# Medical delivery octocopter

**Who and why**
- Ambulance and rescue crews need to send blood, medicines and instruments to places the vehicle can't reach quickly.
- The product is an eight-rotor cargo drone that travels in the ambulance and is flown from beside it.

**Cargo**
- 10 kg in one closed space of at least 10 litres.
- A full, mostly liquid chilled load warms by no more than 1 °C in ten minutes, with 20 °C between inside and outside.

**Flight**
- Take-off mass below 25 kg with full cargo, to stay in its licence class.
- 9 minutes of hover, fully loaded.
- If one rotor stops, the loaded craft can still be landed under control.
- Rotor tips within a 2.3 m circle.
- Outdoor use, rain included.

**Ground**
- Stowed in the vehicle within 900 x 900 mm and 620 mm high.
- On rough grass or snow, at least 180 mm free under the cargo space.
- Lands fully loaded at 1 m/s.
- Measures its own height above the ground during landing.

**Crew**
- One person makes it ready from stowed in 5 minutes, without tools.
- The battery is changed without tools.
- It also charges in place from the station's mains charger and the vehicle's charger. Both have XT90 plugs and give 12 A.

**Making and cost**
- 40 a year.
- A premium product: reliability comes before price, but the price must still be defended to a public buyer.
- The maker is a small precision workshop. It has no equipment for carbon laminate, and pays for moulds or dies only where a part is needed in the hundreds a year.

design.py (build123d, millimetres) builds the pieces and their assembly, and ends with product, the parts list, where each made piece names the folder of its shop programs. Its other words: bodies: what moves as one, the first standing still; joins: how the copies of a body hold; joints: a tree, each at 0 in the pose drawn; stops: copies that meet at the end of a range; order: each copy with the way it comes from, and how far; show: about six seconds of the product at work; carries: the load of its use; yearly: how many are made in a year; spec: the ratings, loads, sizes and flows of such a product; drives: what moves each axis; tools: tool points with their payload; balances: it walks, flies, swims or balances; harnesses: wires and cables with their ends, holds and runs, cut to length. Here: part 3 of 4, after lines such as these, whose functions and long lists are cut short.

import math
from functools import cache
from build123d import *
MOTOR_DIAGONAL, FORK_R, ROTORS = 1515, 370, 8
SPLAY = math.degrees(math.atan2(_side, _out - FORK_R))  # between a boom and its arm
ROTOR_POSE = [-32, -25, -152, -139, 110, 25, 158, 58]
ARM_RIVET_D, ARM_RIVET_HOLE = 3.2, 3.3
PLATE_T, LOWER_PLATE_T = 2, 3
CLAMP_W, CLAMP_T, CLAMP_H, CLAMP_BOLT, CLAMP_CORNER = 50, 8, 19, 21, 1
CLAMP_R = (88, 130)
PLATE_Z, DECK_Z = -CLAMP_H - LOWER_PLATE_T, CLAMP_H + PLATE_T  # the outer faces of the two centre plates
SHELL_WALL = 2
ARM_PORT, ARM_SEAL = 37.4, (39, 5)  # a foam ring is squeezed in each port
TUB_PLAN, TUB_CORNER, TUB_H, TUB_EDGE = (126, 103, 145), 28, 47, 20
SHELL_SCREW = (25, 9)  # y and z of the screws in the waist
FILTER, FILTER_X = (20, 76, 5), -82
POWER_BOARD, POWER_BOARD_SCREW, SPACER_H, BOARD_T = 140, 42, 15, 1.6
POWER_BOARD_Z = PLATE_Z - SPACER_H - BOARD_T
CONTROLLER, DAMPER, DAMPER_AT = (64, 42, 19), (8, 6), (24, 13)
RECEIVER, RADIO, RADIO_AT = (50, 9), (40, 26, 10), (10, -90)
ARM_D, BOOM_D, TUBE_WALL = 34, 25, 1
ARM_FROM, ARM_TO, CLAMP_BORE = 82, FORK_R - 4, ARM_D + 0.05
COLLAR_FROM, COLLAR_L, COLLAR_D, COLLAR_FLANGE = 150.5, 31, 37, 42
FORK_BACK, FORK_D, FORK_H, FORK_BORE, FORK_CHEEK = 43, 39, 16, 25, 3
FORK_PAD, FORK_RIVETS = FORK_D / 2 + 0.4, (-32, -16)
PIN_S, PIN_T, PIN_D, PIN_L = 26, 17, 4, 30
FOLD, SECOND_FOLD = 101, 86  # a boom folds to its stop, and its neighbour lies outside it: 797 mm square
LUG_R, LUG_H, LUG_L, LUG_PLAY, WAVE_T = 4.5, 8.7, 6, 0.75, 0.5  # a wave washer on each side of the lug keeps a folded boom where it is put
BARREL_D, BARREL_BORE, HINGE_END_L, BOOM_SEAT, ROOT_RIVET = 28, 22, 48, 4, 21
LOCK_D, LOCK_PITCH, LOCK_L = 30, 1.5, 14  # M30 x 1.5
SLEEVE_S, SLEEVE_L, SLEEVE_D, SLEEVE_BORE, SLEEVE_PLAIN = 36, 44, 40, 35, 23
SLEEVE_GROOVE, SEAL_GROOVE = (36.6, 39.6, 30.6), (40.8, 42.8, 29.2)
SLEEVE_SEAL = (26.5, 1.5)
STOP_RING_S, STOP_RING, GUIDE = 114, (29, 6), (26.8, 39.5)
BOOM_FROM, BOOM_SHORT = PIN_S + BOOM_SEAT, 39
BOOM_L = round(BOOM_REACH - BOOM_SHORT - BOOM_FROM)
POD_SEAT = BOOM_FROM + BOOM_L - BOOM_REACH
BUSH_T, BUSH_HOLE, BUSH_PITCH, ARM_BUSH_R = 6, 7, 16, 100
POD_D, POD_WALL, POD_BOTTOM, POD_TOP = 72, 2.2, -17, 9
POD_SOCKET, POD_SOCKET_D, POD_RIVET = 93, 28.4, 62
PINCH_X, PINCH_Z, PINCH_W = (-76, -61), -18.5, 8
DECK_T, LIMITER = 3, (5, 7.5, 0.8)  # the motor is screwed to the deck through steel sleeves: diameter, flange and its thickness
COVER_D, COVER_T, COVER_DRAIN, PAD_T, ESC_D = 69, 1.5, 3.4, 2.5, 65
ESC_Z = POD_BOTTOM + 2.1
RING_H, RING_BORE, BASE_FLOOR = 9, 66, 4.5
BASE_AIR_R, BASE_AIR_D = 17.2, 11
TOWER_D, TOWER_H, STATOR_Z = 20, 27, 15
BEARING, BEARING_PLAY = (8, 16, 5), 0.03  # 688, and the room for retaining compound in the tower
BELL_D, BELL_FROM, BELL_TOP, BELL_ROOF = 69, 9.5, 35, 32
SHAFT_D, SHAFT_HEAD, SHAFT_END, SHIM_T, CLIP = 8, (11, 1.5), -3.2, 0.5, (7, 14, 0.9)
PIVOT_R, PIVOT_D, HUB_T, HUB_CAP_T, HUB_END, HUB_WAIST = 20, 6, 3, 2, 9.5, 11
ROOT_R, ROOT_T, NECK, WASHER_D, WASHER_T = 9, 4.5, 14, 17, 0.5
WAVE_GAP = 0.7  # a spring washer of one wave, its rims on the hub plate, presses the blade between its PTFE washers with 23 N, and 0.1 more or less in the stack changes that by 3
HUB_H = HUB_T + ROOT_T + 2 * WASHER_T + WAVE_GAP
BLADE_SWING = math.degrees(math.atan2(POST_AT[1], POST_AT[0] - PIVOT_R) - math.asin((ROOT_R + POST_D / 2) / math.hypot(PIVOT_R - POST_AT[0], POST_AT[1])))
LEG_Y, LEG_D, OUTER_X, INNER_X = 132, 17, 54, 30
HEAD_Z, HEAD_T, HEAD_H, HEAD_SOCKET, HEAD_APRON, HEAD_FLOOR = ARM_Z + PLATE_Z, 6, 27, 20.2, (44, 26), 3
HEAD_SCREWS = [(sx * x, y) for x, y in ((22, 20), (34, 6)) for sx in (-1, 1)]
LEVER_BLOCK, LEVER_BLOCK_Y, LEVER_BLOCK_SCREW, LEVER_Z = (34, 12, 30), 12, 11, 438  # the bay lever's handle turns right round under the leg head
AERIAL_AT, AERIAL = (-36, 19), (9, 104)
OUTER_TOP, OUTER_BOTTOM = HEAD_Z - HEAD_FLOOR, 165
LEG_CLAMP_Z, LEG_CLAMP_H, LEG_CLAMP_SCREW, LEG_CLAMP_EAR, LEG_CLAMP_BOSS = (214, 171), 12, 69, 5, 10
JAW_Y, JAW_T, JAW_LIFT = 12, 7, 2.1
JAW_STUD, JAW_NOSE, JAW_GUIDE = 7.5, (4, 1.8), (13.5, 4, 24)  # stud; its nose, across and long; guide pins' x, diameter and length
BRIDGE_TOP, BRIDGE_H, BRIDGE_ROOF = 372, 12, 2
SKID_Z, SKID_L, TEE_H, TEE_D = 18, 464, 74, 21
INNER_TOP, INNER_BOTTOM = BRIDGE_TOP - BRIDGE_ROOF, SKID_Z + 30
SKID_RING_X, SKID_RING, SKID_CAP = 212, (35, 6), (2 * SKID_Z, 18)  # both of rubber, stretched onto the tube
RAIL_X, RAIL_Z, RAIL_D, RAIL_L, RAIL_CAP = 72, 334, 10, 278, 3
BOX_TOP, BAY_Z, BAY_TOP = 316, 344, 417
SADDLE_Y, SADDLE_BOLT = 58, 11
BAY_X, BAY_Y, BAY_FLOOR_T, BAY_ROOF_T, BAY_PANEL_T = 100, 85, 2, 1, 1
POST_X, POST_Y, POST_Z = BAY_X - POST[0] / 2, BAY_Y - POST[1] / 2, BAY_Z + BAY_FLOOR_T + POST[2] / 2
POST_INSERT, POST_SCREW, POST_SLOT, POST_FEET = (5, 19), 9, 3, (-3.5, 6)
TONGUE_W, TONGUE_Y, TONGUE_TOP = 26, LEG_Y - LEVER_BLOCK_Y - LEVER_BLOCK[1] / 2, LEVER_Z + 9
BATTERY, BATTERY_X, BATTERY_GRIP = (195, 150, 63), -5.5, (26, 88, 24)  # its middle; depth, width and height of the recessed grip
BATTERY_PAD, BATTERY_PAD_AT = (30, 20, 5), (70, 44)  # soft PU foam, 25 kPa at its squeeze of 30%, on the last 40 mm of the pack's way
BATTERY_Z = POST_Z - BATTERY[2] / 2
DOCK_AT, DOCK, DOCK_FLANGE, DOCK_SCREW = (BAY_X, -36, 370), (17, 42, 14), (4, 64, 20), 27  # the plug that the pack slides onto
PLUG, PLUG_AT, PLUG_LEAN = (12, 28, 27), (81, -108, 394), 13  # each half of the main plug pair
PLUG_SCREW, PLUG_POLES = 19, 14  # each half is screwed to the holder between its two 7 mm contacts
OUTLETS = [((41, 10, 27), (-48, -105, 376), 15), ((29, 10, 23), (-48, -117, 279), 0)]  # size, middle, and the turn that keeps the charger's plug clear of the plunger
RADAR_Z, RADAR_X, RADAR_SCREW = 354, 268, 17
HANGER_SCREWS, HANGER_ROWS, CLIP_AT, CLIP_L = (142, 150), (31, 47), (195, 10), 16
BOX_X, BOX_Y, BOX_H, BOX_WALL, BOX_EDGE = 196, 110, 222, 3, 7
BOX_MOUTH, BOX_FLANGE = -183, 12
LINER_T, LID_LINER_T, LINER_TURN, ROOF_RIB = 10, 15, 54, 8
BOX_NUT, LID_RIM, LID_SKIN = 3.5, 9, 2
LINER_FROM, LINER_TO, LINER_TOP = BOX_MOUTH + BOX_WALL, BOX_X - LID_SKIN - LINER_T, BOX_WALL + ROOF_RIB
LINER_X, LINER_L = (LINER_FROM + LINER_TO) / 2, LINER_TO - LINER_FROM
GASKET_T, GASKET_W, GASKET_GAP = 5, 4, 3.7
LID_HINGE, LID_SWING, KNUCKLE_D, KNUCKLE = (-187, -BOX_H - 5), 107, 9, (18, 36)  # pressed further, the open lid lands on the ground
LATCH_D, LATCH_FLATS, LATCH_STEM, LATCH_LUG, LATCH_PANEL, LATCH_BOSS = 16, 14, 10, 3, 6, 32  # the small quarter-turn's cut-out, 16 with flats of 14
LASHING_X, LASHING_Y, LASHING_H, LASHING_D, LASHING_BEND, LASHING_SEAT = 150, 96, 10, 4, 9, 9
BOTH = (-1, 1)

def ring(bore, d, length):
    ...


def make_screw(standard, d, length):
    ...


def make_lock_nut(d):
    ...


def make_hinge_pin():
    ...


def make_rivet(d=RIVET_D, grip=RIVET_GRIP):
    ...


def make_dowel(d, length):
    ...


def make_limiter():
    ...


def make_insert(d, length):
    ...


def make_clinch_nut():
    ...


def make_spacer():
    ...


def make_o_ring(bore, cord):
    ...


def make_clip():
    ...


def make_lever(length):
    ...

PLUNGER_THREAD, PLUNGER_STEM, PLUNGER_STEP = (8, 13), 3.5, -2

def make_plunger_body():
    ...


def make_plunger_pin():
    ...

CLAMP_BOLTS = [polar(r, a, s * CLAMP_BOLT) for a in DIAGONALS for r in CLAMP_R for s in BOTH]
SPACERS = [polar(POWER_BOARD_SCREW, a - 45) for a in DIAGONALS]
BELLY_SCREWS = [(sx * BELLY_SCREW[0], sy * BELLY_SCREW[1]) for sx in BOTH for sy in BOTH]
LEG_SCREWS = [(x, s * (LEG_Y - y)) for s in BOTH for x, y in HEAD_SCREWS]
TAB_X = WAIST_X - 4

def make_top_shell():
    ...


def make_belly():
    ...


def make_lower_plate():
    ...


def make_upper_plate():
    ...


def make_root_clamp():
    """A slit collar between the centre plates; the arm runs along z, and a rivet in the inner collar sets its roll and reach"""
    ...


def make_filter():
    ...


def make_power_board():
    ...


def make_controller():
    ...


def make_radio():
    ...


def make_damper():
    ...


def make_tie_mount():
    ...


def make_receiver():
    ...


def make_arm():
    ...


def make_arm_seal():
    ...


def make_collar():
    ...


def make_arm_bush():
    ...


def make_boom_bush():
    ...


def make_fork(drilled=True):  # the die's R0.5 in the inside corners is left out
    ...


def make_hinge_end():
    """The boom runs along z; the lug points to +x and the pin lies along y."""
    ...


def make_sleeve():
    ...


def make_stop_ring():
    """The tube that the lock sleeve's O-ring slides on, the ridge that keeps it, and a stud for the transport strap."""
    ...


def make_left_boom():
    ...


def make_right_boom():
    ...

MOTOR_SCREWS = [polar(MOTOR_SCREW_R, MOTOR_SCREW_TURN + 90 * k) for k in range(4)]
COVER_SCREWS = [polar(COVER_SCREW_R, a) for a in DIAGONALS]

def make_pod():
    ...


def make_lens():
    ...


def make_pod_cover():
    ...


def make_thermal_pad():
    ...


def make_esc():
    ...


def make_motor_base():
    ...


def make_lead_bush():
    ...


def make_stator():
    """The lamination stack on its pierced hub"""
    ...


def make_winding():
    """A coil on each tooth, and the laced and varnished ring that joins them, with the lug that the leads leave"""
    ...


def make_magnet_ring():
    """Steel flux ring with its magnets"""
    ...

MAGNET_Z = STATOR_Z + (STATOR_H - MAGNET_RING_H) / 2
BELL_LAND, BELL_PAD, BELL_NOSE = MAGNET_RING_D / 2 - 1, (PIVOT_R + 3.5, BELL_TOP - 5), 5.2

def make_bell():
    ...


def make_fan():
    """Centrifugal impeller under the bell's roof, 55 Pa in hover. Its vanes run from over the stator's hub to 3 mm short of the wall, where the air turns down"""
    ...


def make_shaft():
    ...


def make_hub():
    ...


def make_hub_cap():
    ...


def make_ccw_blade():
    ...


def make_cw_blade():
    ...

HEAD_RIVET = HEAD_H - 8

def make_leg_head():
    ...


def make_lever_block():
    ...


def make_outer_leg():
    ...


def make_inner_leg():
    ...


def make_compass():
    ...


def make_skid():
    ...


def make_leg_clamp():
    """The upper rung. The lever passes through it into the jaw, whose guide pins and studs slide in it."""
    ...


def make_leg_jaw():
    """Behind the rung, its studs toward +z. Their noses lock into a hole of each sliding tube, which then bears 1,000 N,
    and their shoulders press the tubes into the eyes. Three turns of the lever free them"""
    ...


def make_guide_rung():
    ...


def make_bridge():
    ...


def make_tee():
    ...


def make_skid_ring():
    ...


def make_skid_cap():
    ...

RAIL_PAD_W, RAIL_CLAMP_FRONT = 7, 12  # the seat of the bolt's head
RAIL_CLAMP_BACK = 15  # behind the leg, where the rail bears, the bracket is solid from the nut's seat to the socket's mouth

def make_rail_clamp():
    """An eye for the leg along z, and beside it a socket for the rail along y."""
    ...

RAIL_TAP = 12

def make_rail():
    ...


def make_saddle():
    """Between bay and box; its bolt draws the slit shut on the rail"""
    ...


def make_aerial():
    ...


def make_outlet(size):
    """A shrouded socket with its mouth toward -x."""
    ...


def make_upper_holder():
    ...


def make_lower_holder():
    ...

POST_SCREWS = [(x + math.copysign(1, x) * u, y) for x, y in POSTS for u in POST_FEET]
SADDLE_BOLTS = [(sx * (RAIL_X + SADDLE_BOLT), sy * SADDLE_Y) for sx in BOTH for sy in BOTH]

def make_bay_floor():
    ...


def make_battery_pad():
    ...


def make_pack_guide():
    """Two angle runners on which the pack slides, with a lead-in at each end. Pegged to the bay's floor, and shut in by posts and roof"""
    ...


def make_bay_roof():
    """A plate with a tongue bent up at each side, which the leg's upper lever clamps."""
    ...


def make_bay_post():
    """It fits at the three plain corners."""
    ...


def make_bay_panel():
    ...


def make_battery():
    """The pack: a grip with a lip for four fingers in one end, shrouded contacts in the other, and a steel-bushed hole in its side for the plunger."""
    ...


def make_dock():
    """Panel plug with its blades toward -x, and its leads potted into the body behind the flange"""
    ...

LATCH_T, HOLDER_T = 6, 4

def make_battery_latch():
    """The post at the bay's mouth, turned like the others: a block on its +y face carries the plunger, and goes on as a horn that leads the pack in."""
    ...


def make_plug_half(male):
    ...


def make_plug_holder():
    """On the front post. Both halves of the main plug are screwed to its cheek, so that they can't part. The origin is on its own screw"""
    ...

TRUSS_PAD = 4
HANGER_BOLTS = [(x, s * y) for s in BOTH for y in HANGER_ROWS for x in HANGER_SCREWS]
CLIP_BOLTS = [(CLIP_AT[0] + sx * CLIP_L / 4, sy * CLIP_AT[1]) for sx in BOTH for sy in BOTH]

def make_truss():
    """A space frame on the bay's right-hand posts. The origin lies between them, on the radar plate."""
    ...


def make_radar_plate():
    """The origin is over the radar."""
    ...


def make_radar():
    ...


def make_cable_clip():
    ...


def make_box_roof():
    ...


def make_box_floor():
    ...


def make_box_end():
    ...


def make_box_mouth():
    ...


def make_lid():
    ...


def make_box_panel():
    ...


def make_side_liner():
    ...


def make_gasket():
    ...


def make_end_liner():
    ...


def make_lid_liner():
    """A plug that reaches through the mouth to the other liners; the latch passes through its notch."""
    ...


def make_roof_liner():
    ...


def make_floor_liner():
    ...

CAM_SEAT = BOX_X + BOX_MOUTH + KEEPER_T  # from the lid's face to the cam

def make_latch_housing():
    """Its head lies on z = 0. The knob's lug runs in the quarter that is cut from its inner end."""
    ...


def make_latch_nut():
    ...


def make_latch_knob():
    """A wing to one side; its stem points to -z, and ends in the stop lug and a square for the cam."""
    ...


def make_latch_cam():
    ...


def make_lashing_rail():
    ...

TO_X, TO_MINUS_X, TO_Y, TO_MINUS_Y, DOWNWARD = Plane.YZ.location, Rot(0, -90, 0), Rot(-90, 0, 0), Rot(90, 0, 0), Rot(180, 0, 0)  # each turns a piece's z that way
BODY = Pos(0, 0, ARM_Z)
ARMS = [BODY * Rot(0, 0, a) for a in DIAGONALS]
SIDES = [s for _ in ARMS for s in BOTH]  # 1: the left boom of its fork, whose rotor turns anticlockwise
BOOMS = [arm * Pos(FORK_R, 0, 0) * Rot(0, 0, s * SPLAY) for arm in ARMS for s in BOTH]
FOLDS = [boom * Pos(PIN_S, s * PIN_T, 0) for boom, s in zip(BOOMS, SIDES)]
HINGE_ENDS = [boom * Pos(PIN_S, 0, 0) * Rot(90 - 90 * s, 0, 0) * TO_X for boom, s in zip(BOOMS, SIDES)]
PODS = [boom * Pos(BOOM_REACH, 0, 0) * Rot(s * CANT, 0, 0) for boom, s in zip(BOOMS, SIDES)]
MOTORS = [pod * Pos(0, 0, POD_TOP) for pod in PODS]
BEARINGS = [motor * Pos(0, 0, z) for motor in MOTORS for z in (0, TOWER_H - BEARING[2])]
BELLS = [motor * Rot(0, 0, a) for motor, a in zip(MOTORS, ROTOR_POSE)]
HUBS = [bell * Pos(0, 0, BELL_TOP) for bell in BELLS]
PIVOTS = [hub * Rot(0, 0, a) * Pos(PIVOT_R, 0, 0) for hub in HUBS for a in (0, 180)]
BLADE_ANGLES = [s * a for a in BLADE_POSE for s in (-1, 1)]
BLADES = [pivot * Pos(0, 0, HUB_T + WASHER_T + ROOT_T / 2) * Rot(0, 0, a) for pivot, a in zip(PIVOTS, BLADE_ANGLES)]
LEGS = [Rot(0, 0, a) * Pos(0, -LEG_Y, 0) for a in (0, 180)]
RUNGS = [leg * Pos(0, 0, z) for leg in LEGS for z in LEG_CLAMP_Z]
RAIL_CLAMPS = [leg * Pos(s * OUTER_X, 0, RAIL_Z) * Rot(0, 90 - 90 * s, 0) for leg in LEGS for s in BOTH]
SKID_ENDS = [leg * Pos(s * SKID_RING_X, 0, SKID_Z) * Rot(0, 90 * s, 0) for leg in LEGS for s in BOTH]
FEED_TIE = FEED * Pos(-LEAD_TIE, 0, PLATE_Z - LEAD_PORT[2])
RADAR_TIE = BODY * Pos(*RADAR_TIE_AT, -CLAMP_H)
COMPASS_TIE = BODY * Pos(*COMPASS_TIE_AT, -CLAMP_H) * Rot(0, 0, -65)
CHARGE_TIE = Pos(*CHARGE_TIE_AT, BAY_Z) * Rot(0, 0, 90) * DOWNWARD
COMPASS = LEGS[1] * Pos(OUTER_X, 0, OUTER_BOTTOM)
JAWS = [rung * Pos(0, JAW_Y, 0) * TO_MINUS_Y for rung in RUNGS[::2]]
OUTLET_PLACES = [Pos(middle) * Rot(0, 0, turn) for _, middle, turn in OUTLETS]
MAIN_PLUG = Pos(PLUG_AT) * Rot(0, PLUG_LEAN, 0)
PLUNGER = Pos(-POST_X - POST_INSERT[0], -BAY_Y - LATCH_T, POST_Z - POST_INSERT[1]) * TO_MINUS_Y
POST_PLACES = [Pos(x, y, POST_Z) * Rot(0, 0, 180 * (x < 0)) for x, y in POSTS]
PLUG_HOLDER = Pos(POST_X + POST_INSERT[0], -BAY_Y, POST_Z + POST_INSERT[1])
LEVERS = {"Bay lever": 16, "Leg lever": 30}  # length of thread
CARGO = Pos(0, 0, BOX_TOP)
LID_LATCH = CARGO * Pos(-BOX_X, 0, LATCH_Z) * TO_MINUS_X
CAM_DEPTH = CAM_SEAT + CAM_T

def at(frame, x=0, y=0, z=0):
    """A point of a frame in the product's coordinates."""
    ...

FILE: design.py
def way(frame, x=0, y=0, z=0):
    """A direction of a frame in the product's coordinates."""
    return [round(v, 6) for v in ((frame * Pos(x, y, z)).position - frame.position).normalized()]


if __name__ == "__main__":
    root_clamp, spacer, damper, arm, collar = make_root_clamp(), make_spacer(), make_damper(), make_arm(), make_collar()
    arm_bush, fork, hinge_pin, hinge_end, rivet = make_arm_bush(), make_fork(), make_hinge_pin(), make_hinge_end(), make_rivet()
    right_boom, left_boom, sleeve, stop_ring, boom_bush = make_right_boom(), make_left_boom(), make_sleeve(), make_stop_ring(), make_boom_bush()
    pod, lens, esc, thermal_pad, pod_cover = make_pod(), make_lens(), make_esc(), make_thermal_pad(), make_pod_cover()
    motor_base, lead_bush, stator, winding, bell = make_motor_base(), make_lead_bush(), make_stator(), make_winding(), make_bell()
    magnet_ring, fan, shaft, clip, hub = make_magnet_ring(), make_fan(), make_shaft(), make_clip(), make_hub()
    hub_cap, cw_blade, ccw_blade, leg_head, lever_block = make_hub_cap(), make_cw_blade(), make_ccw_blade(), make_leg_head(), make_lever_block()
    clinch_nut, outer_leg, inner_leg, leg_clamp, guide_rung = make_clinch_nut(), make_outer_leg(), make_inner_leg(), make_leg_clamp(), make_guide_rung()
    bridge, tee, skid, skid_ring, skid_cap = make_bridge(), make_tee(), make_skid(), make_skid_ring(), make_skid_cap()
    rail_clamp, rail, saddle, battery_pad, pack_guide = make_rail_clamp(), make_rail(), make_saddle(), make_battery_pad(), make_pack_guide()
    bay_post, bay_panel, box_panel, side_liner, leg_jaw = make_bay_post(), make_bay_panel(), make_box_panel(), make_side_liner(), make_leg_jaw()
    arm_seal, limiter, jaw_pin, lid_pin = make_arm_seal(), make_limiter(), make_dowel(*JAW_GUIDE[1:]), make_dowel(3, 30)
    root_rivet, fork_rivet = (make_rivet(ARM_RIVET_D, face - ARM_D / 2 + TUBE_WALL) for face in (CLAMP_H, FORK_PAD))
    tapping = make_screw("TAPPING", 2.9, 9.5)
    sleeve_ring = make_o_ring(*SLEEVE_SEAL)
    fold_spring = ring(4.3, 9, WAVE_T)
    pivot_spring = ring(6.4, WASHER_D, WAVE_GAP)
    outer_ring = ring(11, *BEARING[1:])
    inner_ring = ring(BEARING[0], 10.6, BEARING[2])
    shim = ring(SHAFT_D + 0.1, 10.5, SHIM_T)
    washer = ring(PIVOT_D + 0.2, WASHER_D, WASHER_T)
    assembly = Compound(children=[
        BODY * Pos(0, 0, PLATE_Z) * make_lower_plate(),  # Lower plate-1
        BODY * Pos(0, 0, CLAMP_H) * make_upper_plate(),  # Upper plate-1
        BODY * make_top_shell(),  # Top shell-1
        BODY * make_belly(),  # Belly cover-1
        BODY * Pos(FILTER_X, 0, SHELL_WALL - TUB_H) * make_filter(),  # Air filter-1
        *[BODY * Pos(sx * (TAB_X + 2), sy * SHELL_SCREW[0], SHELL_SCREW[1]) * Rot(0, 90 * sx, 0) * tapping for sx in BOTH for sy in BOTH],  # Shell screw
        *[BODY * Pos(x, y, -CLAMP_H) * tapping for x, y in BELLY_SCREWS],  # Belly screw
        *[place * Pos(r, 0, 0) * TO_X * root_clamp for place in ARMS for r in CLAMP_R],  # Root clamp
        *[BODY * Pos(x, y, DECK_Z) * make_screw("ISO4762", 3, 50) for x, y in CLAMP_BOLTS],  # Clamp bolt
        *[BODY * Pos(x, y, PLATE_Z) * DOWNWARD * make_lock_nut(3) for x, y in CLAMP_BOLTS],  # Clamp nut
        BODY * Pos(0, 0, POWER_BOARD_Z) * make_power_board(),  # Power board-1
        *[BODY * Pos(x, y, PLATE_Z - SPACER_H) * spacer for x, y in SPACERS],  # Board spacer
        *[BODY * Pos(x, y, z) * turn * make_screw("ISO7380", 3, 8) for z, turn in ((-CLAMP_H, Rot()), (POWER_BOARD_Z, DOWNWARD)) for x, y in SPACERS],  # Board screw
        *[place * make_tie_mount() for place in (FEED_TIE * DOWNWARD, RADAR_TIE, COMPASS_TIE, CHARGE_TIE)],  # Tie mount
        *[BODY * Pos(sx * DAMPER_AT[0], sy * DAMPER_AT[1], -CLAMP_H) * damper for sx in BOTH for sy in BOTH],  # Damper
        BODY * Pos(0, 0, DAMPER[1] - CLAMP_H) * make_controller(),  # Flight controller-1
        BODY * Pos(0, 0, DECK_Z) * make_receiver(),  # Satellite receiver-1
        BODY * Pos(*RADIO_AT, -CLAMP_H) * make_radio(),  # Radio-1
        COMPASS * make_compass(),  # Compass-1
        *[place * Pos(ARM_FROM, 0, 0) * TO_X * arm for place in ARMS],  # Arm
        *[place * Pos(COLLAR_FROM, 0, 0) * TO_X * collar for place in ARMS],  # Root collar
        *[place * Pos(COLLAR_FROM - ARM_SEAL[1], 0, 0) * TO_X * arm_seal for place in ARMS],  # Arm seal
        *[place * Pos(CLAMP_R[0], 0, CLAMP_H) * root_rivet for place in ARMS],  # Root rivet
        *[place * Pos(FORK_R + x, 0, -FORK_PAD) * DOWNWARD * fork_rivet for place in ARMS for x in FORK_RIVETS],  # Fork rivet
        *[place * Pos(ARM_BUSH_R, 0, 0) * TO_X * arm_bush for place in ARMS],  # Arm grommet
        *[place * Pos(FORK_R, 0, 0) * fork for place in ARMS],  # Fork
        *[place * Pos(0, 0, FORK_H) * hinge_pin for place in FOLDS],  # Hinge pin
        *[place * Pos(0, 0, FORK_H - PIN_L) * Rot(0, 0, -s * SPLAY) * DOWNWARD * make_lock_nut(3) for place, s in zip(FOLDS, SIDES)],  # Hinge nut
        *[place * Pos(0, 0, s * (LUG_H + LUG_PLAY / 2) - WAVE_T / 2) * fold_spring for place in FOLDS for s in BOTH],  # Hinge wave washer
        *[place * hinge_end for place in HINGE_ENDS],  # Hinge end
        *[place * Pos(BARREL_D / 2, 0, ROOT_RIVET) * TO_X * rivet for place in HINGE_ENDS],  # Hinge rivet
        *[place * Pos(BOOM_FROM, 0, 0) * TO_X * right_boom for place in BOOMS[::2]],  # Right boom
        *[place * Pos(BOOM_FROM, 0, 0) * TO_X * left_boom for place in BOOMS[1::2]],  # Left boom
        *[place * Pos(SLEEVE_S, 0, 0) * TO_X * sleeve for place in BOOMS],  # Lock sleeve
        *[place * Pos(SLEEVE_S + sum(SEAL_GROOVE[:2]) / 2, 0, 0) * TO_X * sleeve_ring for place in BOOMS],  # Sleeve seal
        *[place * Pos(STOP_RING_S, 0, 0) * TO_X * stop_ring for place in BOOMS],  # Stop ring
        *[place * Pos(POD_SEAT - BUSH_T - 2, 0, 0) * TO_X * boom_bush for place in PODS],  # Boom grommet
        *[place * pod for place in PODS],  # Motor pod
        *[place * Pos(-POD_RIVET, 0, POD_SOCKET_D / 2) * rivet for place in PODS],  # Pod rivet
        *[place * Pos(x, -PINCH_W / 2, PINCH_Z) * TO_MINUS_Y * make_screw("ISO7380", 3, 14) for place in PODS for x in PINCH_X],  # Pinch screw
        *[place * Pos(x, PINCH_W / 2, PINCH_Z) * TO_Y * make_lock_nut(3) for place in PODS for x in PINCH_X],  # Pinch nut
        *[place * lens for place in PODS],  # Lamp lens
        *[place * Pos(0, 0, ESC_Z) * esc for place in PODS],  # Speed controller
        *[place * Pos(0, 0, POD_BOTTOM) * thermal_pad for place in PODS],  # Thermal pad
        *[place * Pos(0, 0, POD_BOTTOM - COVER_T) * pod_cover for place in PODS],  # Pod cover
        *[place * Pos(x, y, POD_BOTTOM - COVER_T) * DOWNWARD * make_screw("TAPPING", 2.9, 13) for place in PODS for x, y in COVER_SCREWS],  # Cover screw
        *[place * Pos(x, y, -DECK_T) * limiter for place in MOTORS for x, y in MOTOR_SCREWS],  # Compression limiter
        *[place * Pos(x, y, -DECK_T - LIMITER[2]) * DOWNWARD * make_screw("ISO7380", 3, 12) for place in MOTORS for x, y in MOTOR_SCREWS],  # Motor screw
        *[place * motor_base for place in MOTORS],  # Motor base
        *[place * Pos(0, -BASE_AIR_R, 0) * lead_bush for place in MOTORS],  # Lead bush
        *[place * Pos(0, 0, STATOR_Z) * stator for place in MOTORS],  # Stator
        *[place * Pos(0, 0, STATOR_Z) * winding for place in MOTORS],  # Winding
        *[place * outer_ring for place in BEARINGS],  # Bearing outer
        *[place * inner_ring for place in BEARINGS],  # Bearing inner
        *[place * bell for place in BELLS],  # Motor bell
        *[place * Pos(0, 0, MAGNET_Z) * magnet_ring for place in BELLS],  # Magnet ring
        *[place * Pos(0, 0, BELL_ROOF) * fan for place in BELLS],  # Cooling impeller
        *[place * shaft for place in BELLS],  # Motor shaft
        *[place * Pos(0, 0, -SHIM_T) * shim for place in BELLS],  # Shaft washer
        *[place * Pos(0, 0, -SHIM_T - CLIP[2]) * clip for place in BELLS],  # Shaft clip
        *[place * hub for place in HUBS],  # Propeller hub
        *[place * Pos(0, 0, HUB_H) * hub_cap for place in HUBS],  # Hub plate
        *[place * Pos(0, 0, HUB_H + HUB_CAP_T) * make_screw("ISO4762", 3, 16) for place in PIVOTS],  # Pivot screw
        *[place * Pos(0, 0, z) * washer for place in PIVOTS for z in (HUB_T, HUB_H - WAVE_GAP - WASHER_T)],  # Pivot washer
        *[place * Pos(0, 0, HUB_H - WAVE_GAP) * pivot_spring for place in PIVOTS],  # Pivot wave spring
        *[place * cw_blade for k, place in enumerate(BLADES) if SIDES[k // 2] < 0],  # CW blade
        *[place * ccw_blade for k, place in enumerate(BLADES) if SIDES[k // 2] > 0],  # CCW blade
        *[leg * Pos(0, 0, HEAD_Z) * leg_head for leg in LEGS],  # Leg head
        *[BODY * Pos(x, y, -CLAMP_H) * make_screw("ISO7380", 4, 8) for x, y in LEG_SCREWS],  # Leg screw
        *[leg * Pos(0, LEVER_BLOCK_Y, HEAD_Z - HEAD_T) * lever_block for leg in LEGS],  # Lever block
        *[leg * Pos(s * LEVER_BLOCK_SCREW, LEVER_BLOCK_Y, HEAD_Z - HEAD_T - 11) * DOWNWARD * make_screw("ISO4762", 3, 16) for leg in LEGS for s in BOTH],  # Block screw
        *[leg * Pos(0, LEVER_BLOCK_Y - LEVER_BLOCK[1] / 2, LEVER_Z) * TO_MINUS_Y * Rot(0, 0, -10) * make_lever(LEVERS["Bay lever"]) for leg in LEGS],  # Bay lever

        *[leg * Pos(0, LEG_Y - TONGUE_Y + BAY_ROOF_T, LEVER_Z) * TO_Y * clinch_nut for leg in LEGS],  # Clinch nut
        *[leg * Pos(s * OUTER_X, 0, OUTER_BOTTOM) * outer_leg for leg in LEGS for s in BOTH],  # Outer leg tube
        *[leg * Pos(s * OUTER_X, HEAD_SOCKET / 2, HEAD_Z - HEAD_RIVET) * TO_Y * rivet for leg in LEGS for s in BOTH],  # Leg rivet
        *[leg * Pos(s * INNER_X, 0, INNER_BOTTOM) * inner_leg for leg in LEGS for s in BOTH],  # Inner leg tube
        *[rung * leg_clamp for rung in RUNGS[::2]],  # Rung clamp
        *[place * leg_jaw for place in JAWS],  # Leg jaw
        *[place * Pos(s * JAW_GUIDE[0], 0, -JAW_T) * jaw_pin for place in JAWS for s in BOTH],  # Jaw pin
        *[rung * guide_rung for rung in RUNGS[1::2]],  # Guide rung
        *[rung * Pos(s * LEG_CLAMP_SCREW, -LEG_CLAMP_EAR, 0) * TO_MINUS_Y * make_screw("ISO4762", 3, 16) for rung in RUNGS for s in BOTH],  # Rung screw
        *[rung * Pos(s * LEG_CLAMP_SCREW, LEG_CLAMP_EAR, 0) * TO_Y * Rot(0, 0, 30) * make_lock_nut(3) for rung in RUNGS for s in BOTH],  # Rung nut
        *[rung * Pos(0, -LEG_CLAMP_BOSS, 0) * TO_MINUS_Y * Rot(0, 0, -38) * make_lever(LEVERS["Leg lever"]) for rung in RUNGS[::2]],  # Leg lever
        *[leg * Pos(0, 0, BRIDGE_TOP) * bridge for leg in LEGS],  # Leg bridge
        *[leg * Pos(s * INNER_X, 0, SKID_Z) * tee for leg in LEGS for s in BOTH],  # Skid tee
        *[leg * Pos(-SKID_L / 2, 0, SKID_Z) * TO_X * skid for leg in LEGS],  # Skid
        *[place * skid_ring for place in SKID_ENDS],  # Skid ring
        *[place * Pos(0, 0, SKID_RING[1]) * skid_cap for place in SKID_ENDS],  # Skid cap
        LEGS[0] * Pos(*AERIAL_AT, HEAD_Z - HEAD_T) * make_aerial(),  # Aerial-1
        LEGS[0] * Pos(-OUTER_X, 0, OUTLETS[0][1][2]) * make_upper_holder(),  # Upper outlet holder-1
        LEGS[0] * Pos(-OUTER_X, 0, OUTLETS[1][1][2]) * make_lower_holder(),  # Lower outlet holder-1
        OUTLET_PLACES[0] * make_outlet(OUTLETS[0][0]),  # Upper outlet-1
        OUTLET_PLACES[1] * make_outlet(OUTLETS[1][0]),  # Lower outlet-1
        *[place * rail_clamp for place in RAIL_CLAMPS],  # Rail bracket
        *[place * Pos(0, -RAIL_CLAMP_FRONT, 0) * TO_MINUS_Y * make_screw("ISO4762", 3, 35) for place in RAIL_CLAMPS],  # Bracket bolt
        *[place * Pos(0, RAIL_CLAMP_BACK, 0) * TO_Y * make_lock_nut(3) for place in RAIL_CLAMPS],  # Bracket nut
        *[place * Pos(RAIL_X - OUTER_X, LEG_Y - RAIL_L / 2 - RAIL_CAP, 0) * TO_MINUS_Y * make_screw("ISO7380", 4, 12) for place in RAIL_CLAMPS],  # Rail screw
        *[Pos(s * RAIL_X, 0, RAIL_Z) * TO_Y * rail for s in BOTH],  # Carrier rod
        *[Pos(sx * RAIL_X, sy * SADDLE_Y, RAIL_Z) * Rot(0, 0, 90 - 90 * sx) * saddle for sx in BOTH for sy in BOTH],  # Box clamp
        *[Pos(x, y, BAY_Z + BAY_FLOOR_T) * make_screw("ISO7380", 4, 40) for x, y in SADDLE_BOLTS],  # Box bolt
        *[CARGO * Pos(x, y, -BOX_NUT) * DOWNWARD * make_lock_nut(4) for x, y in SADDLE_BOLTS],  # Box nut
        Pos(0, 0, BAY_Z) * make_bay_floor(),  # Bay floor-1
        *[Pos(BATTERY_PAD_AT[0], s * BATTERY_PAD_AT[1], BAY_TOP - BAY_ROOF_T - BATTERY_PAD[2]) * battery_pad for s in BOTH],  # Bay mat
        *[Pos(0, 0, BAY_Z + BAY_FLOOR_T) * Rot(0, 0, turn) * pack_guide for turn in (0, 180)],  # Pack guide
        Pos(0, 0, BAY_TOP - BAY_ROOF_T) * make_bay_roof(),  # Bay roof-1
        POST_PLACES[0] * make_battery_latch(),  # Pack retainer-1
        *[place * bay_post for place in POST_PLACES[1:]],  # Bay post
        *[Pos(x, y, z) * turn * tapping for z, turn in ((BAY_Z, DOWNWARD), (BAY_TOP, Rot())) for x, y in POST_SCREWS],  # Post screw
        *[Pos(0, BAY_PANEL_T / 2 + s * POST_Y, POST_Z) * TO_MINUS_Y * bay_panel for s in BOTH],  # Bay panel
        Pos(BATTERY_X, 0, BATTERY_Z) * make_battery(),  # Battery-1
        Pos(DOCK_AT) * make_dock(),  # Dock plug-1
        *[Pos(DOCK_AT) * Pos(-DOCK_FLANGE[0], s * DOCK_SCREW, 0) * TO_MINUS_X * make_screw("TAPPING", 2.9, 13) for s in BOTH],  # Dock screw
        PLUG_HOLDER * TO_MINUS_Y * make_insert(4, 6),  # Post insert-1
        PLUNGER * make_insert(PLUNGER_THREAD[0], 10),  # Plunger insert-1
        PLUNGER * make_plunger_body(),  # Plunger body-1
        PLUNGER * make_plunger_pin(),  # Plunger pin-1
        PLUG_HOLDER * make_plug_holder(),  # Socket holder-1
        PLUG_HOLDER * Pos(0, -HOLDER_T, 0) * TO_MINUS_Y * make_screw("ISO7380", 4, 12),  # Holder screw-1
        MAIN_PLUG * make_plug_half(male=False),  # Main socket-1
        MAIN_PLUG * DOWNWARD * make_plug_half(male=True),  # Main plug-1
        *[MAIN_PLUG * Pos(PLUG[0] / 2, 0, s * PLUG_SCREW) * TO_X * make_screw("TAPPING", 2.9, 19) for s in BOTH],  # Plug screw
        Pos(BAY_X, 0, RADAR_Z) * make_truss(),  # Radar truss-1
        *[Pos(BAY_X + TRUSS_PAD, sy * POST_Y, POST_Z + sz * POST_SCREW) * TO_X * make_screw("TAPPING", 2.9, 13) for sy in BOTH for sz in BOTH],  # Truss screw
        Pos(RADAR_X, 0, RADAR_Z - PLATE_T) * make_radar_plate(),  # Radar plate-1
        *[Pos(x, y, RADAR_Z + z) * make_screw("ISO7380", 3, 12) for bolts, z in ((HANGER_BOLTS, TRUSS_PAD), (CLIP_BOLTS, 0)) for x, y in bolts],  # Plate screw
        *[Pos(x, y, RADAR_Z - PLATE_T - z) * DOWNWARD * make_lock_nut(3) for bolts, z in ((HANGER_BOLTS, 0), (CLIP_BOLTS, TRUSS_PAD)) for x, y in bolts],  # Plate nut
        Pos(CLIP_AT[0], 0, RADAR_Z - PLATE_T) * make_cable_clip(),  # Cable clip-1
        Pos(RADAR_X, 0, RADAR_Z - PLATE_T) * make_radar(),  # Height radar-1
        *[Pos(RADAR_X, s * RADAR_SCREW, RADAR_Z + TRUSS_PAD) * make_screw("ISO7380", 3, 12) for s in BOTH],  # Radar screw
        CARGO * make_box_roof(),  # Box roof-1
        CARGO * make_box_floor(),  # Box floor-1
        CARGO * make_box_end(),  # Box end-1
        CARGO * make_box_mouth(),  # Box mouth-1
        *[CARGO * Rot(0, 0, turn) * box_panel for turn in (0, 180)],  # Box panel
        *[CARGO * Pos(LINER_X, 0, 0) * Rot(0, 0, turn) * side_liner for turn in (0, 180)],  # Side liner
        CARGO * Pos(LINER_X, 0, -LINER_TOP - LINER_T) * make_roof_liner(),  # Roof liner-1
        CARGO * Pos(LINER_X, 0, BOX_WALL - BOX_H) * make_floor_liner(),  # Floor liner-1
        CARGO * Pos(LINER_TO, 0, 0) * TO_X * make_end_liner(),  # End liner-1
        CARGO * Pos(LID_SKIN - BOX_X, 0, 0) * TO_X * make_lid_liner(),  # Lid liner-1
        CARGO * Pos(BOX_MOUTH - GASKET_T, 0, 0) * TO_X * make_gasket(),  # Lid gasket-1
        CARGO * Pos(0, LASHING_Y, 0) * make_lashing_rail(),  # Lashing rail-1
        CARGO * make_lid(),  # Box lid-1
        *[CARGO * Pos(LID_HINGE[0], s * KNUCKLE[1], LID_HINGE[1]) * Rot(90 * s, 0, 0) * lid_pin for s in BOTH],  # Lid pin
        LID_LATCH * make_latch_housing(),  # Latch housing-1
        LID_LATCH * make_latch_knob(),  # Latch knob-1
        LID_LATCH * Pos(0, 0, -LATCH_PANEL) * DOWNWARD * make_latch_nut(),  # Latch nut-1
        LID_LATCH * Pos(0, 0, -0.5) * make_o_ring(LATCH_D, 1.5),  # Latch seal-1
        LID_LATCH * Pos(0, 0, -CAM_DEPTH) * make_latch_cam(),  # Latch cam-1
        LID_LATCH * Pos(0, 0, -CAM_DEPTH) * DOWNWARD * ring(4.3, 12, 1),  # Latch washer-1
        LID_LATCH * Pos(0, 0, -CAM_DEPTH - 1) * DOWNWARD * make_screw("ISO7380", 4, 12),  # Latch screw-1
    ])


# ---- Pieces
ALU, HARD_ALU, SHEET_ALU = "aluminium 6061-T6", "aluminium 7075-T6", "aluminium 5052-H32"
CARBON = "carbon fibre"  # bought as roll-wrapped tube
YELLOW, BLACK, ANODISED, RED, AMBER = "#e9e95a paint", "#18181b plastic", "#1b1b1f anodised aluminium", "#c8202c anodised aluminium", "#e8a23c plastic"
PAINTED = "#18181b paint"
MADE = {  # folder, material, finish
    "Lower plate": ("lower_plate", HARD_ALU, ANODISED), "Upper plate": ("upper_plate", ALU, ANODISED), "Top shell": ("top_shell", "PA12", YELLOW), "Belly cover": ("belly", "PA12", BLACK),
    "Air filter": ("filter", "foam", "dark grey foam"), "Root clamp": ("root_clamp", ALU, ANODISED), "Power board": ("power_board", "FR4", "black plastic"),
    "Arm": ("arm", CARBON, YELLOW), "Arm seal": ("arm_seal", "foam", "black foam"), "Root collar": ("collar", ALU, ANODISED), "Arm grommet": ("arm_bush", "rubber EPDM", "black rubber"), "Fork": ("fork", "aluminium A356", PAINTED),
    "Hinge end": ("hinge_end", HARD_ALU, ANODISED), "Right boom": ("right_boom", CARBON, YELLOW), "Left boom": ("left_boom", CARBON, YELLOW), "Lock sleeve": ("sleeve", "acetal (POM)", BLACK),
    "Stop ring": ("stop_ring", "PA12", BLACK), "Boom grommet": ("boom_bush", "rubber EPDM", "black rubber"), "Motor pod": ("pod", "PA12", BLACK), "Lamp lens": ("lens", "PETG", "clear"),
    "Speed controller": ("esc", "FR4", "green plastic"), "Thermal pad": ("thermal_pad", "silicone", "grey rubber"), "Pod cover": ("pod_cover", ALU, ANODISED),
    "Motor base": ("motor_base", ALU, RED), "Motor bell": ("bell", HARD_ALU, ANODISED), "Cooling impeller": ("fan", "PA12", BLACK), "Motor shaft": ("shaft", "stainless steel 420", "stainless steel"),
    "Propeller hub": ("hub", HARD_ALU, ANODISED), "Hub plate": ("hub_cap", ALU, ANODISED), "CW blade": ("cw_blade", "PA6-GF30", "#3a3b42 plastic"), "CCW blade": ("ccw_blade", "PA6-GF30", "#3a3b42 plastic"),
    "Leg head": ("leg_head", ALU, ANODISED), "Lever block": ("lever_block", "PA12", BLACK), "Outer leg tube": ("outer_leg", ALU, ANODISED), "Inner leg tube": ("inner_leg", ALU, ANODISED),
    "Rung clamp": ("leg_clamp", HARD_ALU, ANODISED), "Leg bridge": ("bridge", "PA12", BLACK), "Skid tee": ("tee", "PA12", BLACK), "Skid": ("skid", HARD_ALU, ANODISED), "Skid ring": ("skid_ring", "rubber EPDM", "#d2342c rubber"),
    "Leg jaw": ("leg_jaw", HARD_ALU, ANODISED), "Guide rung": ("guide_rung", "PA12", BLACK), "Upper outlet holder": ("upper_holder", "PA12", BLACK), "Lower outlet holder": ("lower_holder", "PA12", BLACK),
    "Rail bracket": ("rail_clamp", "PA12", BLACK), "Carrier rod": ("rail", ALU, ANODISED), "Box clamp": ("saddle", "PA12", BLACK), "Bay floor": ("bay_floor", ALU, ANODISED),
    "Bay mat": ("battery_pad", "foam", "black foam"), "Pack guide": ("pack_guide", "PA12", BLACK), "Bay roof": ("bay_roof", SHEET_ALU, ANODISED), "Bay post": ("bay_post", "PA12", BLACK),
    "Bay panel": ("bay_panel", SHEET_ALU, ANODISED), "Pack retainer": ("battery_latch", "PA12", BLACK),
    "Socket holder": ("plug_holder", "PA12", BLACK), "Radar truss": ("truss", "PA12", BLACK), "Radar plate": ("radar_plate", ALU, ANODISED), "Cable clip": ("cable_clip", "PA12", BLACK),
    "Box roof": ("box_roof", "PA12", BLACK), "Box floor": ("box_floor", "PA12", BLACK), "Box end": ("box_end", "PA12", BLACK), "Box mouth": ("box_mouth", "PA12", BLACK),
    "Box panel": ("box_panel", "ASA", "#202127 plastic"), "Side liner": ("side_liner", "foam", "light grey foam"), "Roof liner": ("roof_liner", "foam", "light grey foam"),
    "Floor liner": ("floor_liner", "foam", "light grey foam"), "End liner": ("end_liner", "foam", "light grey foam"), "Lid gasket": ("gasket", "foam", "black foam"), "Lashing rail": ("lashing_rail", "stainless spring steel 301", PAINTED),
    "Box lid": ("lid", "PA12", BLACK), "Lid liner": ("lid_liner", "foam", "light grey foam"), "Latch cam": ("latch_cam", "stainless steel 304", "stainless steel"),
}
STANDARD = {  # nuts lock themselves; motor, pivot, leg, block, rail, board, radar, latch and holder screws are set with thread lock
    "TAPPING 2.9x9.5": ["Shell screw", "Belly screw", "Post screw"], "TAPPING 2.9x13": ["Truss screw", "Cover screw", "Dock screw"], "TAPPING 2.9x19": ["Plug screw"],
    "ISO7380 M3x8": ["Board screw"], "ISO7380 M3x12": ["Plate screw", "Radar screw", "Motor screw"], "ISO7380 M3x14": ["Pinch screw"], "ISO4762 M3x50": ["Clamp bolt"],
    "ISO7380 M4x8": ["Leg screw"], "ISO7380 M4x12": ["Rail screw", "Holder screw", "Latch screw"], "ISO7380 M4x40": ["Box bolt"],
    "ISO4762 M3x16": ["Pivot screw", "Block screw", "Rung screw"], "ISO4762 M3x35": ["Bracket bolt"],
    "ISO10511 M3": ["Clamp nut", "Hinge nut", "Pinch nut", "Rung nut", "Bracket nut", "Plate nut"], "ISO10511 M4": ["Box nut"],
    "INSERT M4x6": ["Post insert"], "INSERT M8x10": ["Plunger insert"], "DIN137 M4": ["Hinge wave washer"], "CLINCH M4": ["Clinch nut"], "BEARING 688": ["Bearing outer", "Bearing inner"],
    "DIN6799 7": ["Shaft clip"], "ORING 26.5x1.5": ["Sleeve seal"], "ORING 16x1.5": ["Latch seal"], "ISO2338 3x30": ["Lid pin"], "ISO2338 4x24": ["Jaw pin"],
}
BRIGHT = ("Pinch screw", "Pinch nut", "Rail screw", "Plate screw", "Plate nut", "Radar screw", "Motor screw", "Pivot screw")


def thread(male, d, pitch, start, end, x=0, y=0):
    return {"male": male, "d": d, "pitch": pitch, "from": [x, y, start], "to": [x, y, end]}


def bought(name, finish, material, grams, *threads):
    return {"bought": name, "finish": finish, "material": material, "grams": grams, **({"threads": list(threads)} if threads else {})}


STATOR_NAME = "brushless outrunner motor stator 6010, wound, 24 slots, 130 rpm/V, 44.4 V 770 W"
PLUNGER_NAME = "spring-loaded index plunger M8 with knurled knob, pin 5, 5 to 15 N"
LATCH_NAME = "quarter-turn latch M16 with wing knob, 90 degree stops and spring detent"
pieces = {
    **{name: dict(zip(("folder", "material", "finish"), row)) for name, row in MADE.items()},
    **{name: {"bought": size, **({"finish": "stainless steel", "material": "stainless steel 304"} if name in BRIGHT else {})} for size, names in STANDARD.items() for name in names},
    "Leg rivet": {**bought("blind rivet 2.4 x 6", "aluminium", SHEET_ALU, 0.2), "set": True},
    **{name: {**bought("blind rivet 2.4 x 6, A2", "stainless steel", "stainless steel 304", 0.3), "set": True} for name in ("Hinge rivet", "Pod rivet")},  # aluminium would corrode in carbon tube
    **{name: {**bought(f"blind rivet 3.2 x {length}, A2", "stainless steel", "stainless steel 304", 0.5), "set": True} for name, length in (("Root rivet", 6), ("Fork rivet", 8))},
    **{name: bought(f"clamping lever with steel screw M4 x {length}", RED, ALU, 5, thread(True, 4, 0.7, 0, -length)) for name, length in LEVERS.items()},
    "Hinge pin": bought("shoulder screw 4 x 30, M3, A2-70", "stainless steel", "stainless steel 304", 4, thread(True, 3, 0.5, -PIN_L, -PIN_L - 6)),
    "Plunger body": bought(PLUNGER_NAME, "stainless steel", "stainless steel 303", 5, thread(True, PLUNGER_THREAD[0], 1.25, 0, -PLUNGER_THREAD[1])),
    "Plunger pin": bought(PLUNGER_NAME, "stainless steel", "stainless steel 303", 10),
    "Latch housing": bought(LATCH_NAME, PAINTED, "zinc", 15, thread(True, LATCH_D, 1, -2, 0.2 - CAM_SEAT)),
    "Latch knob": bought(LATCH_NAME, PAINTED, "zinc", 20, thread(False, 4, 0.7, 0.3 - CAM_DEPTH, 10 - CAM_SEAT)),
    "Latch nut": bought("panel nut M16 x 1", "nickel", "brass C360", 4, thread(False, LATCH_D, 1, 0, 4)),
    "Skid cap": bought("rubber end cap 36 x 18 for a 17 mm landing skid, 50 Shore A", "black rubber", "rubber EPDM", 15),
    "Board spacer": bought("hexagon spacer M3 x 15", "aluminium", ALU, 1, thread(False, 3, 0.5, 0, SPACER_H)),
    "Shaft washer": bought("shim washer 8 x 10.5 x 0.5", "stainless steel", "stainless steel 304", 0.2),  # picked from 0.4 to 0.6 thick for 0.05 of end play
    "Compression limiter": bought("flanged compression limiter M3, 5 x 3, knurled", "stainless steel", "stainless steel 304", 0.5),
    "Pivot wave spring": bought("wave spring washer 6.4 x 17 x 0.25, one wave, free height 1.6, 26 N/mm", "stainless steel", "stainless spring steel 301", 0.38),
    "Pivot washer": bought("PTFE washer 6.2 x 17 x 0.5", "white plastic", "PTFE", 0.2),
    "Latch washer": bought("washer ISO 7093 4.3 x 12", "stainless steel", "stainless steel 304", 0.8),
    "Stator": bought(STATOR_NAME, "dark grey steel", "electrical steel M270-35A", 75),
    "Winding": bought(STATOR_NAME, "copper", "copper", 45),
    "Magnet ring": bought("brushless outrunner motor rotor 6010, flux ring with 28 magnets N42SH", "nickel", "mild steel S235", 46),
    "Lead bush": bought("nylon cable bush for an 11 mm hole", "black plastic", "PA6", 0.2),
    "Damper": bought("self-adhesive silicone damper 8 x 6", "blue rubber", "silicone", 0.4),
    "Tie mount": bought("self-adhesive cable tie mount 12.5 x 12.5", "black plastic", "PA6", 0.4),
    "Flight controller": bought("flight controller 5 V 5 W, three inertial units, barometer, 8 motor outputs", "aluminium", ALU, 66),
    "Satellite receiver": bought("GNSS receiver, 5 V 0.5 W", "black plastic", "ABS", 30),
    "Compass": bought("potted three-axis compass, I2C, 5 V 0.05 W", "black plastic", "ABS", 6),
    "Radio": bought("2.4 GHz control and telemetry radio, 5 V 2 W", "dark grey plastic", "ABS", 18),
    "Aerial": bought("2.4 GHz bulkhead aerial, M6", "#5a6270 plastic", "TPE", 12, thread(True, 6, 1, 0, HEAD_T + 4)),
    "Height radar": bought("24 GHz radar altimeter, 5 V 2 W", "black plastic", "PC", 60, *(thread(False, 3, 0.5, 0, -8, 0, s * RADAR_SCREW) for s in BOTH)),
    "Battery": bought("slide-in lithium polymer battery 12S 44.4 V 12 Ah in a hard case, with protection board, thermistor, soft start, 150 A fuse, and a one-way charge port fused at 25 A", "dark grey plastic", "PC", 4000),
    "Dock plug": bought("blind-mate battery plug 60 V, six blades of 75 A each, two in parallel for each supply pole and two for charging, with potted leads", "black plastic", "PBT-GF30", 50),
    "Main socket": bought("panel socket 60 V 150 A with two removable 7 mm contacts", AMBER, "PA6", 22),
    "Main plug": bought("panel plug 60 V 150 A with two removable 7 mm contacts", AMBER, "PA6", 22),
    "Upper outlet": bought("XT90 socket with shroud, 60 V, for the mains charger", AMBER, "PA6", 14),
    "Lower outlet": bought("XT90 socket, 60 V, for the van's charger", AMBER, "PA6", 9),
}
TAPPED = {
    "Hinge end": [thread(True, LOCK_D, LOCK_PITCH, HINGE_END_L, HINGE_END_L - LOCK_L)],
    "Lock sleeve": [thread(False, LOCK_D, LOCK_PITCH, SLEEVE_PLAIN, SLEEVE_GROOVE[0])],
    "Motor base": [thread(False, 3, 0.5, 0, BASE_FLOOR, x, y) for x, y in MOTOR_SCREWS],
    "Motor bell": [thread(False, 3, 0.5, BELL_TOP, BELL_PAD[1], s * PIVOT_R) for s in BOTH],
    "Leg head": [*(thread(False, 4, 0.7, 0, -HEAD_T, x, y) for x, y in HEAD_SCREWS), *(thread(False, 3, 0.5, -HEAD_T, 0, s * LEVER_BLOCK_SCREW, LEVER_BLOCK_Y) for s in BOTH), thread(False, 6, 1, -HEAD_T, 0, *AERIAL_AT)],
    "Leg jaw": [thread(False, 4, 0.7, 0, -JAW_T)],
    "Carrier rod": [thread(False, 4, 0.7, s * RAIL_L / 2, s * (RAIL_L / 2 - RAIL_TAP)) for s in BOTH],
}
for name, threads in TAPPED.items():
    pieces[name]["threads"] = threads

# ---- Bodies, joins, joints and the order of assembly
UP, DOWN, LEFT, RIGHT, FRONT, REAR = [0, 0, 1], [0, 0, -1], [-1, 0, 0], [1, 0, 0], [0, -1, 0], [0, 1, 0]
bodies, joins, joints, stops, drives = {"frame": ["Lower plate-1"]}, [], [], [], []


def copies(name, count, set_number=1):
    """The copies of a piece in one of several like sets."""
    return [f"{name}-{count * (set_number - 1) + k + 1}" for k in range(count)]


def put(names, side=None, travel=40):
    return {"put": [names] if isinstance(names, str) else names, **({"from": side, "travel": travel} if side else {})}


def group(name, steps, side, travel):
    return [{"group": name, "steps": steps}, put(f"@{name}", side, travel)]


def boom_tube(n):
    return f"{'Left' if SIDES[n - 1] > 0 else 'Right'} boom-{(n + 1) // 2}"


def blade_pair(n):
    return copies("CCW blade" if SIDES[n - 1] > 0 else "CW blade", 2, (n + 1) // 2)


def stowed(n):
    """Rotor n turned across its boom, with both blades swung back along it."""
    across = 70 if SIDES[n - 1] > 0 else 90
    return {f"rotor {n}": across - ROTOR_POSE[n - 1], f"blade {2 * n - 1}": BLADE_SWING - BLADE_ANGLES[2 * n - 2], f"blade {2 * n}": -BLADE_SWING - BLADE_ANGLES[2 * n - 1]}


SLEEVE_OPEN = 360 * (STOP_RING_S - SLEEVE_S - SLEEVE_L) / LOCK_PITCH


def boom_steps(n):
    """Joints and joins of boom n with its motor; gives the steps that build it."""
    boom, pod, side, tube = BOOMS[n - 1], PODS[n - 1], SIDES[n - 1], boom_tube(n)
    out, back, up, down = way(boom, 1), way(boom, -1), way(pod, z=1), way(pod, z=-1)
    end, sleeve, housing, base, bell, shaft, fork = f"Hinge end-{n}", f"Lock sleeve-{n}", f"Motor pod-{n}", f"Motor base-{n}", f"Motor bell-{n}", f"Motor shaft-{n}", f"Fork-{(n + 1) // 2}"
    outers, inners = copies("Bearing outer", 2, n), copies("Bearing inner", 2, n)
    bodies[f"boom {n}"] = [tube, end, housing, base, *outers, *copies("Pinch screw", 2, n), *copies("Pinch nut", 2, n), *copies("Motor screw", 4, n), *copies("Compression limiter", 4, n), *copies("Cover screw", 4, n),
                           *(f"{name}-{n}" for name in ("Hinge rivet", "Stop ring", "Boom grommet", "Pod rivet", "Lamp lens", "Speed controller", "Thermal pad", "Pod cover", "Lead bush", "Stator", "Winding"))]
    bodies[f"sleeve {n}"] = [sleeve, f"Sleeve seal-{n}"]
    bodies[f"rotor {n}"] = [bell, shaft, *inners, *copies("Pivot screw", 2, n), *copies("Pivot washer", 4, n), *copies("Pivot wave spring", 2, n),
                            *(f"{name}-{n}" for name in ("Magnet ring", "Cooling impeller", "Shaft washer", "Shaft clip", "Propeller hub", "Hub plate"))]
    joins.extend([[end, tube, "glue"], [f"Hinge rivet-{n}", tube, "stake"], [f"Stop ring-{n}", tube, "glue"], [f"Boom grommet-{n}", tube, "press"], [housing, tube, "clamp"], [f"Pod rivet-{n}", tube, "stake"],
                  [f"Lamp lens-{n}", housing, "glue"], [f"Stator-{n}", base, "glue"], [f"Winding-{n}", base, "glue"], [f"Lead bush-{n}", base, "glue"], [f"Magnet ring-{n}", bell, "glue"], [f"Cooling impeller-{n}", bell, "glue"], [shaft, bell, "press"],
                  *([ring, base, "glue"] for ring in outers), *([limiter, housing, "press"] for limiter in copies("Compression limiter", 4, n)),
                  *([ring, shaft, "press"] for ring in inners)])
    joints.extend([
        {"name": f"fold {n}", "type": "hinge", "on": "frame", "moves": f"boom {n}", "at": at(FOLDS[n - 1]), "axis": [0, 0, side], "range": [0, FOLD], "holds_by": [sleeve, fork],  # locked when open; folded, the crew straps it
         "after": {f"sleeve {n}": SLEEVE_OPEN, **stowed(n), **stowed((n - 1 + side) % ROTORS + 1)}},
        {"name": f"sleeve {n}", "type": "screw", "on": f"boom {n}", "moves": f"sleeve {n}", "at": at(boom, SLEEVE_S + SLEEVE_PLAIN), "axis": out, "pitch": LOCK_PITCH, "range": [0, SLEEVE_OPEN],
         "comes_out": True, "holds_by": [f"Sleeve seal-{n}", f"Stop ring-{n}"]},  # after ten turns it is off its thread and slides the rest of the way
        {"name": f"rotor {n}", "type": "hinge", "on": f"boom {n}", "moves": f"rotor {n}", "at": at(MOTORS[n - 1], z=TOWER_H / 2), "axis": up}])
    stops.extend({"joint": f"fold {n}", "at": angle, "between": [end, fork]} for angle in (0, FOLD))
    drives.append({"joint": f"rotor {n}", "by": [f"Stator-{n}", f"Magnet ring-{n}"], "rated": 0.9, "peak": 1.3, "speed": 4700 * 6, "brake": False})
    # Each bearing is pressed onto the shaft by its inner ring, with the shaft's head on the anvil: the upper one against the bell's nose,
    # the lower one to the press's depth stop. The outer rings slide into the tower on retaining compound, so no force goes through the balls.
    rotor = [put(bell), put(shaft, up, 50), put([outers[1], inners[1]], down), put(f"Cooling impeller-{n}", down), put(f"Magnet ring-{n}", down)]
    motor = [put(base), put(f"Lead bush-{n}", down), put([f"Stator-{n}", f"Winding-{n}"], up), *group(f"bell {n}", rotor, up, 50), put([outers[0], inners[0]], down),
             put(f"Shaft washer-{n}", down), put(f"Shaft clip-{n}", way(BELLS[n - 1], -1), 50)]
    return [put(tube), put(end, back, 60), put(f"Hinge rivet-{n}", way(boom, y=side)), *group(f"lock {n}", [put(sleeve), put(f"Sleeve seal-{n}", out, 10)], out, BOOM_L), put(f"Stop ring-{n}", out, BOOM_L),
            put(f"Boom grommet-{n}", out), put(housing, out, 70), put(f"Pod rivet-{n}", up), put(copies("Pinch screw", 2, n), way(pod, y=-1)), put(copies("Pinch nut", 2, n), way(pod, y=1)),
            put(f"Lamp lens-{n}", out), *group(f"motor {n}", motor, up, 40), put(copies("Compression limiter", 4, n), down), put(copies("Motor screw", 4, n), down),
            put(f"Speed controller-{n}", down), put(f"Thermal pad-{n}", down), put(f"Pod cover-{n}", down), put(copies("Cover screw", 4, n), down)]


def propeller_steps(n):
    """Blades are paired by mass to 0.05 g, and each rotor is balanced on its hub."""
    up, washers = way(PODS[n - 1], z=1), copies("Pivot washer", 4, n)
    for k, blade, washer in zip((2 * n - 1, 2 * n), blade_pair(n), washers[1::2]):
        swing = [s * BLADE_SWING - BLADE_ANGLES[k - 1] for s in BOTH]
        bodies[f"blade {k}"] = [blade]
        joints.append({"name": f"blade {k}", "type": "hinge", "on": f"rotor {n}", "moves": f"blade {k}", "at": at(BLADES[k - 1]), "axis": up, "range": swing, "holds_by": [washer, blade]})
        stops.extend({"joint": f"blade {k}", "at": angle, "between": [blade, f"Propeller hub-{n}"]} for angle in swing)
    return [put(names, up, 20) for names in (f"Propeller hub-{n}", washers[::2], blade_pair(n), washers[1::2], copies("Pivot wave spring", 2, n), f"Hub plate-{n}", copies("Pivot screw", 2, n))]


def arm_steps(k):
    arm, clamps, out, back = f"Arm-{k}", copies("Root clamp", 2, k), way(ARMS[k - 1], 1), way(ARMS[k - 1], -1)
    joins.extend([[f"Root collar-{k}", arm, "glue"], [f"Fork-{k}", arm, "glue"], [f"Arm grommet-{k}", arm, "press"], [f"Arm seal-{k}", arm, "glue"],
                  *([rivet, arm, "stake"] for rivet in (f"Root rivet-{k}", *copies("Fork rivet", 2, k))),
                  *([clamp, arm, how] for clamp in clamps for how in ("clamp", "glue"))])  # the clamps are drawn shut on epoxy, which keeps carbon and aluminium apart
    steps = [put(arm), put(f"Root collar-{k}", out, 230), put(f"Arm seal-{k}", back, 80), *(put(clamp, back, 70) for clamp in clamps[::-1]), put(f"Root rivet-{k}", UP),
             put(f"Fork-{k}", out, 50), put(copies("Fork rivet", 2, k), DOWN)]
    for n in (2 * k - 1, 2 * k):
        steps += [*group(f"boom set {n}", boom_steps(n), way(BOOMS[n - 1], 1), 50), put(copies("Hinge wave washer", 2, n), way(BOOMS[n - 1], y=SIDES[n - 1]), 20),
                  put(f"Hinge pin-{n}", UP, 50), put(f"Hinge nut-{n}", DOWN)]
    return [*steps, put(f"Arm grommet-{k}", back)]


LEG_TRAVEL = (LEG_CLAMP_Z[0] + LEG_CLAMP_H / 2 - BRIDGE_TOP + BRIDGE_H, HEAD_Z - HEAD_T - LEVER_BLOCK[2] - BRIDGE_TOP)


def leg_steps(k):
    leg = LEGS[k - 1]
    inward, outward, ends = way(leg, y=1), way(leg, y=-1), [way(leg, s) for s in BOTH]
    head, skid, bridge, clamps = f"Leg head-{k}", f"Skid-{k}", f"Leg bridge-{k}", [f"Rung clamp-{k}", f"Guide rung-{k}"]
    outers, inners, tees, rings, caps, rivets = (copies(name, 2, k) for name in ("Outer leg tube", "Inner leg tube", "Skid tee", "Skid ring", "Skid cap", "Leg rivet"))
    bodies[f"skid {k}"] = [skid, bridge, *inners, *tees, *rings, *caps]
    jaw, pins, slack = f"Leg jaw-{k}", copies("Jaw pin", 2, k), {f"leg lever {k}": round(360 * JAW_LIFT / 0.7)}
    bodies[f"leg jaw {k}"] = [jaw, *pins]
    bodies[f"leg lever {k}"] = [f"Leg lever-{k}"]
    joins.extend([*([tube, head, "glue"] for tube in outers), *([rivet, tube, "stake"] for rivet, tube in zip(rivets, outers)), *([rung, tube, "clamp"] for rung in clamps for tube in outers),
                  *([tee, skid, "glue"] for tee in tees), *([foot, skid, "press"] for foot in rings + caps), *([pin, jaw, "press"] for pin in pins),
                  *([tube, other, "glue"] for tube, tee in zip(inners, tees) for other in (tee, bridge))])  # cured with the jaw shut, which sets the tubes' pitch and turn
    joints.append({"name": f"skid {k}", "type": "slide", "on": "frame", "moves": f"skid {k}", "at": at(leg, INNER_X, 0, LEG_CLAMP_Z[0]), "axis": UP, "range": LEG_TRAVEL, "lifted": True,
                   "holds_by": [jaw, inners[0]], "after": {**slack, f"leg jaw {k}": JAW_LIFT}})
    joints.append({"name": f"leg jaw {k}", "type": "slide", "on": "frame", "moves": f"leg jaw {k}", "at": at(leg, JAW_GUIDE[0], 3, LEG_CLAMP_Z[0]), "axis": inward, "range": [0, JAW_LIFT], "after": slack})
    stops.extend({"joint": f"leg jaw {k}", "at": travel, "between": pair} for travel, pair in ((0, [jaw, inners[0]]), (JAW_LIFT, [f"Leg lever-{k}", clamps[0]])))
    joints.append({"name": f"leg lever {k}", "type": "screw", "on": f"leg jaw {k}", "moves": f"leg lever {k}", "at": at(leg, 0, JAW_Y + JAW_T / 2, LEG_CLAMP_Z[0]), "axis": outward, "pitch": 0.7, "range": [0, 15 * 360], "comes_out": True})
    stops.extend({"joint": f"skid {k}", "at": travel, "between": [bridge, other]} for travel, other in zip(LEG_TRAVEL, (clamps[0], f"Lever block-{k}")))
    lower = [put(skid), *(put(pair[i], ends[i], SKID_L / 2) for pair in (tees, rings, caps) for i in (0, 1)), put(inners, UP, 60),
             *(put(rung, UP, 220) for rung in clamps[::-1]), put(bridge, UP)]
    holders = [[put(f"{level} outlet holder-1", DOWN, 240), put(f"{level} outlet-1", way(place, -1))] if k == 1 else [] for level, place in zip(("Upper", "Lower"), OUTLET_PLACES)]
    return [put(head), put(f"Lever block-{k}", DOWN), put(copies("Block screw", 2, k), DOWN), put(outers, DOWN), put(rivets, inward), put("Aerial-1" if k == 1 else "Compass-1", DOWN),
            *holders[0], put(copies("Rail bracket", 2, k), DOWN, 200), put(copies("Bracket bolt", 2, k), outward), put(copies("Bracket nut", 2, k), inward), *holders[1],
            *group(f"skid set {k}", lower, DOWN, 220), put(copies("Rung screw", 4, k), outward), put(copies("Rung nut", 4, k), inward),
            *group(f"jaw set {k}", [put(jaw), put(pins, outward)], inward, 30), put(f"Leg lever-{k}", outward)]


bodies["pack"], bodies["plunger"] = ["Battery-1"], ["Plunger pin-1"]
bodies["lid"] = ["Box lid-1", "Lid liner-1", "Latch seal-1", "Latch housing-1", "Latch nut-1"]
bodies["latch"] = ["Latch knob-1", "Latch cam-1", "Latch washer-1", "Latch screw-1"]
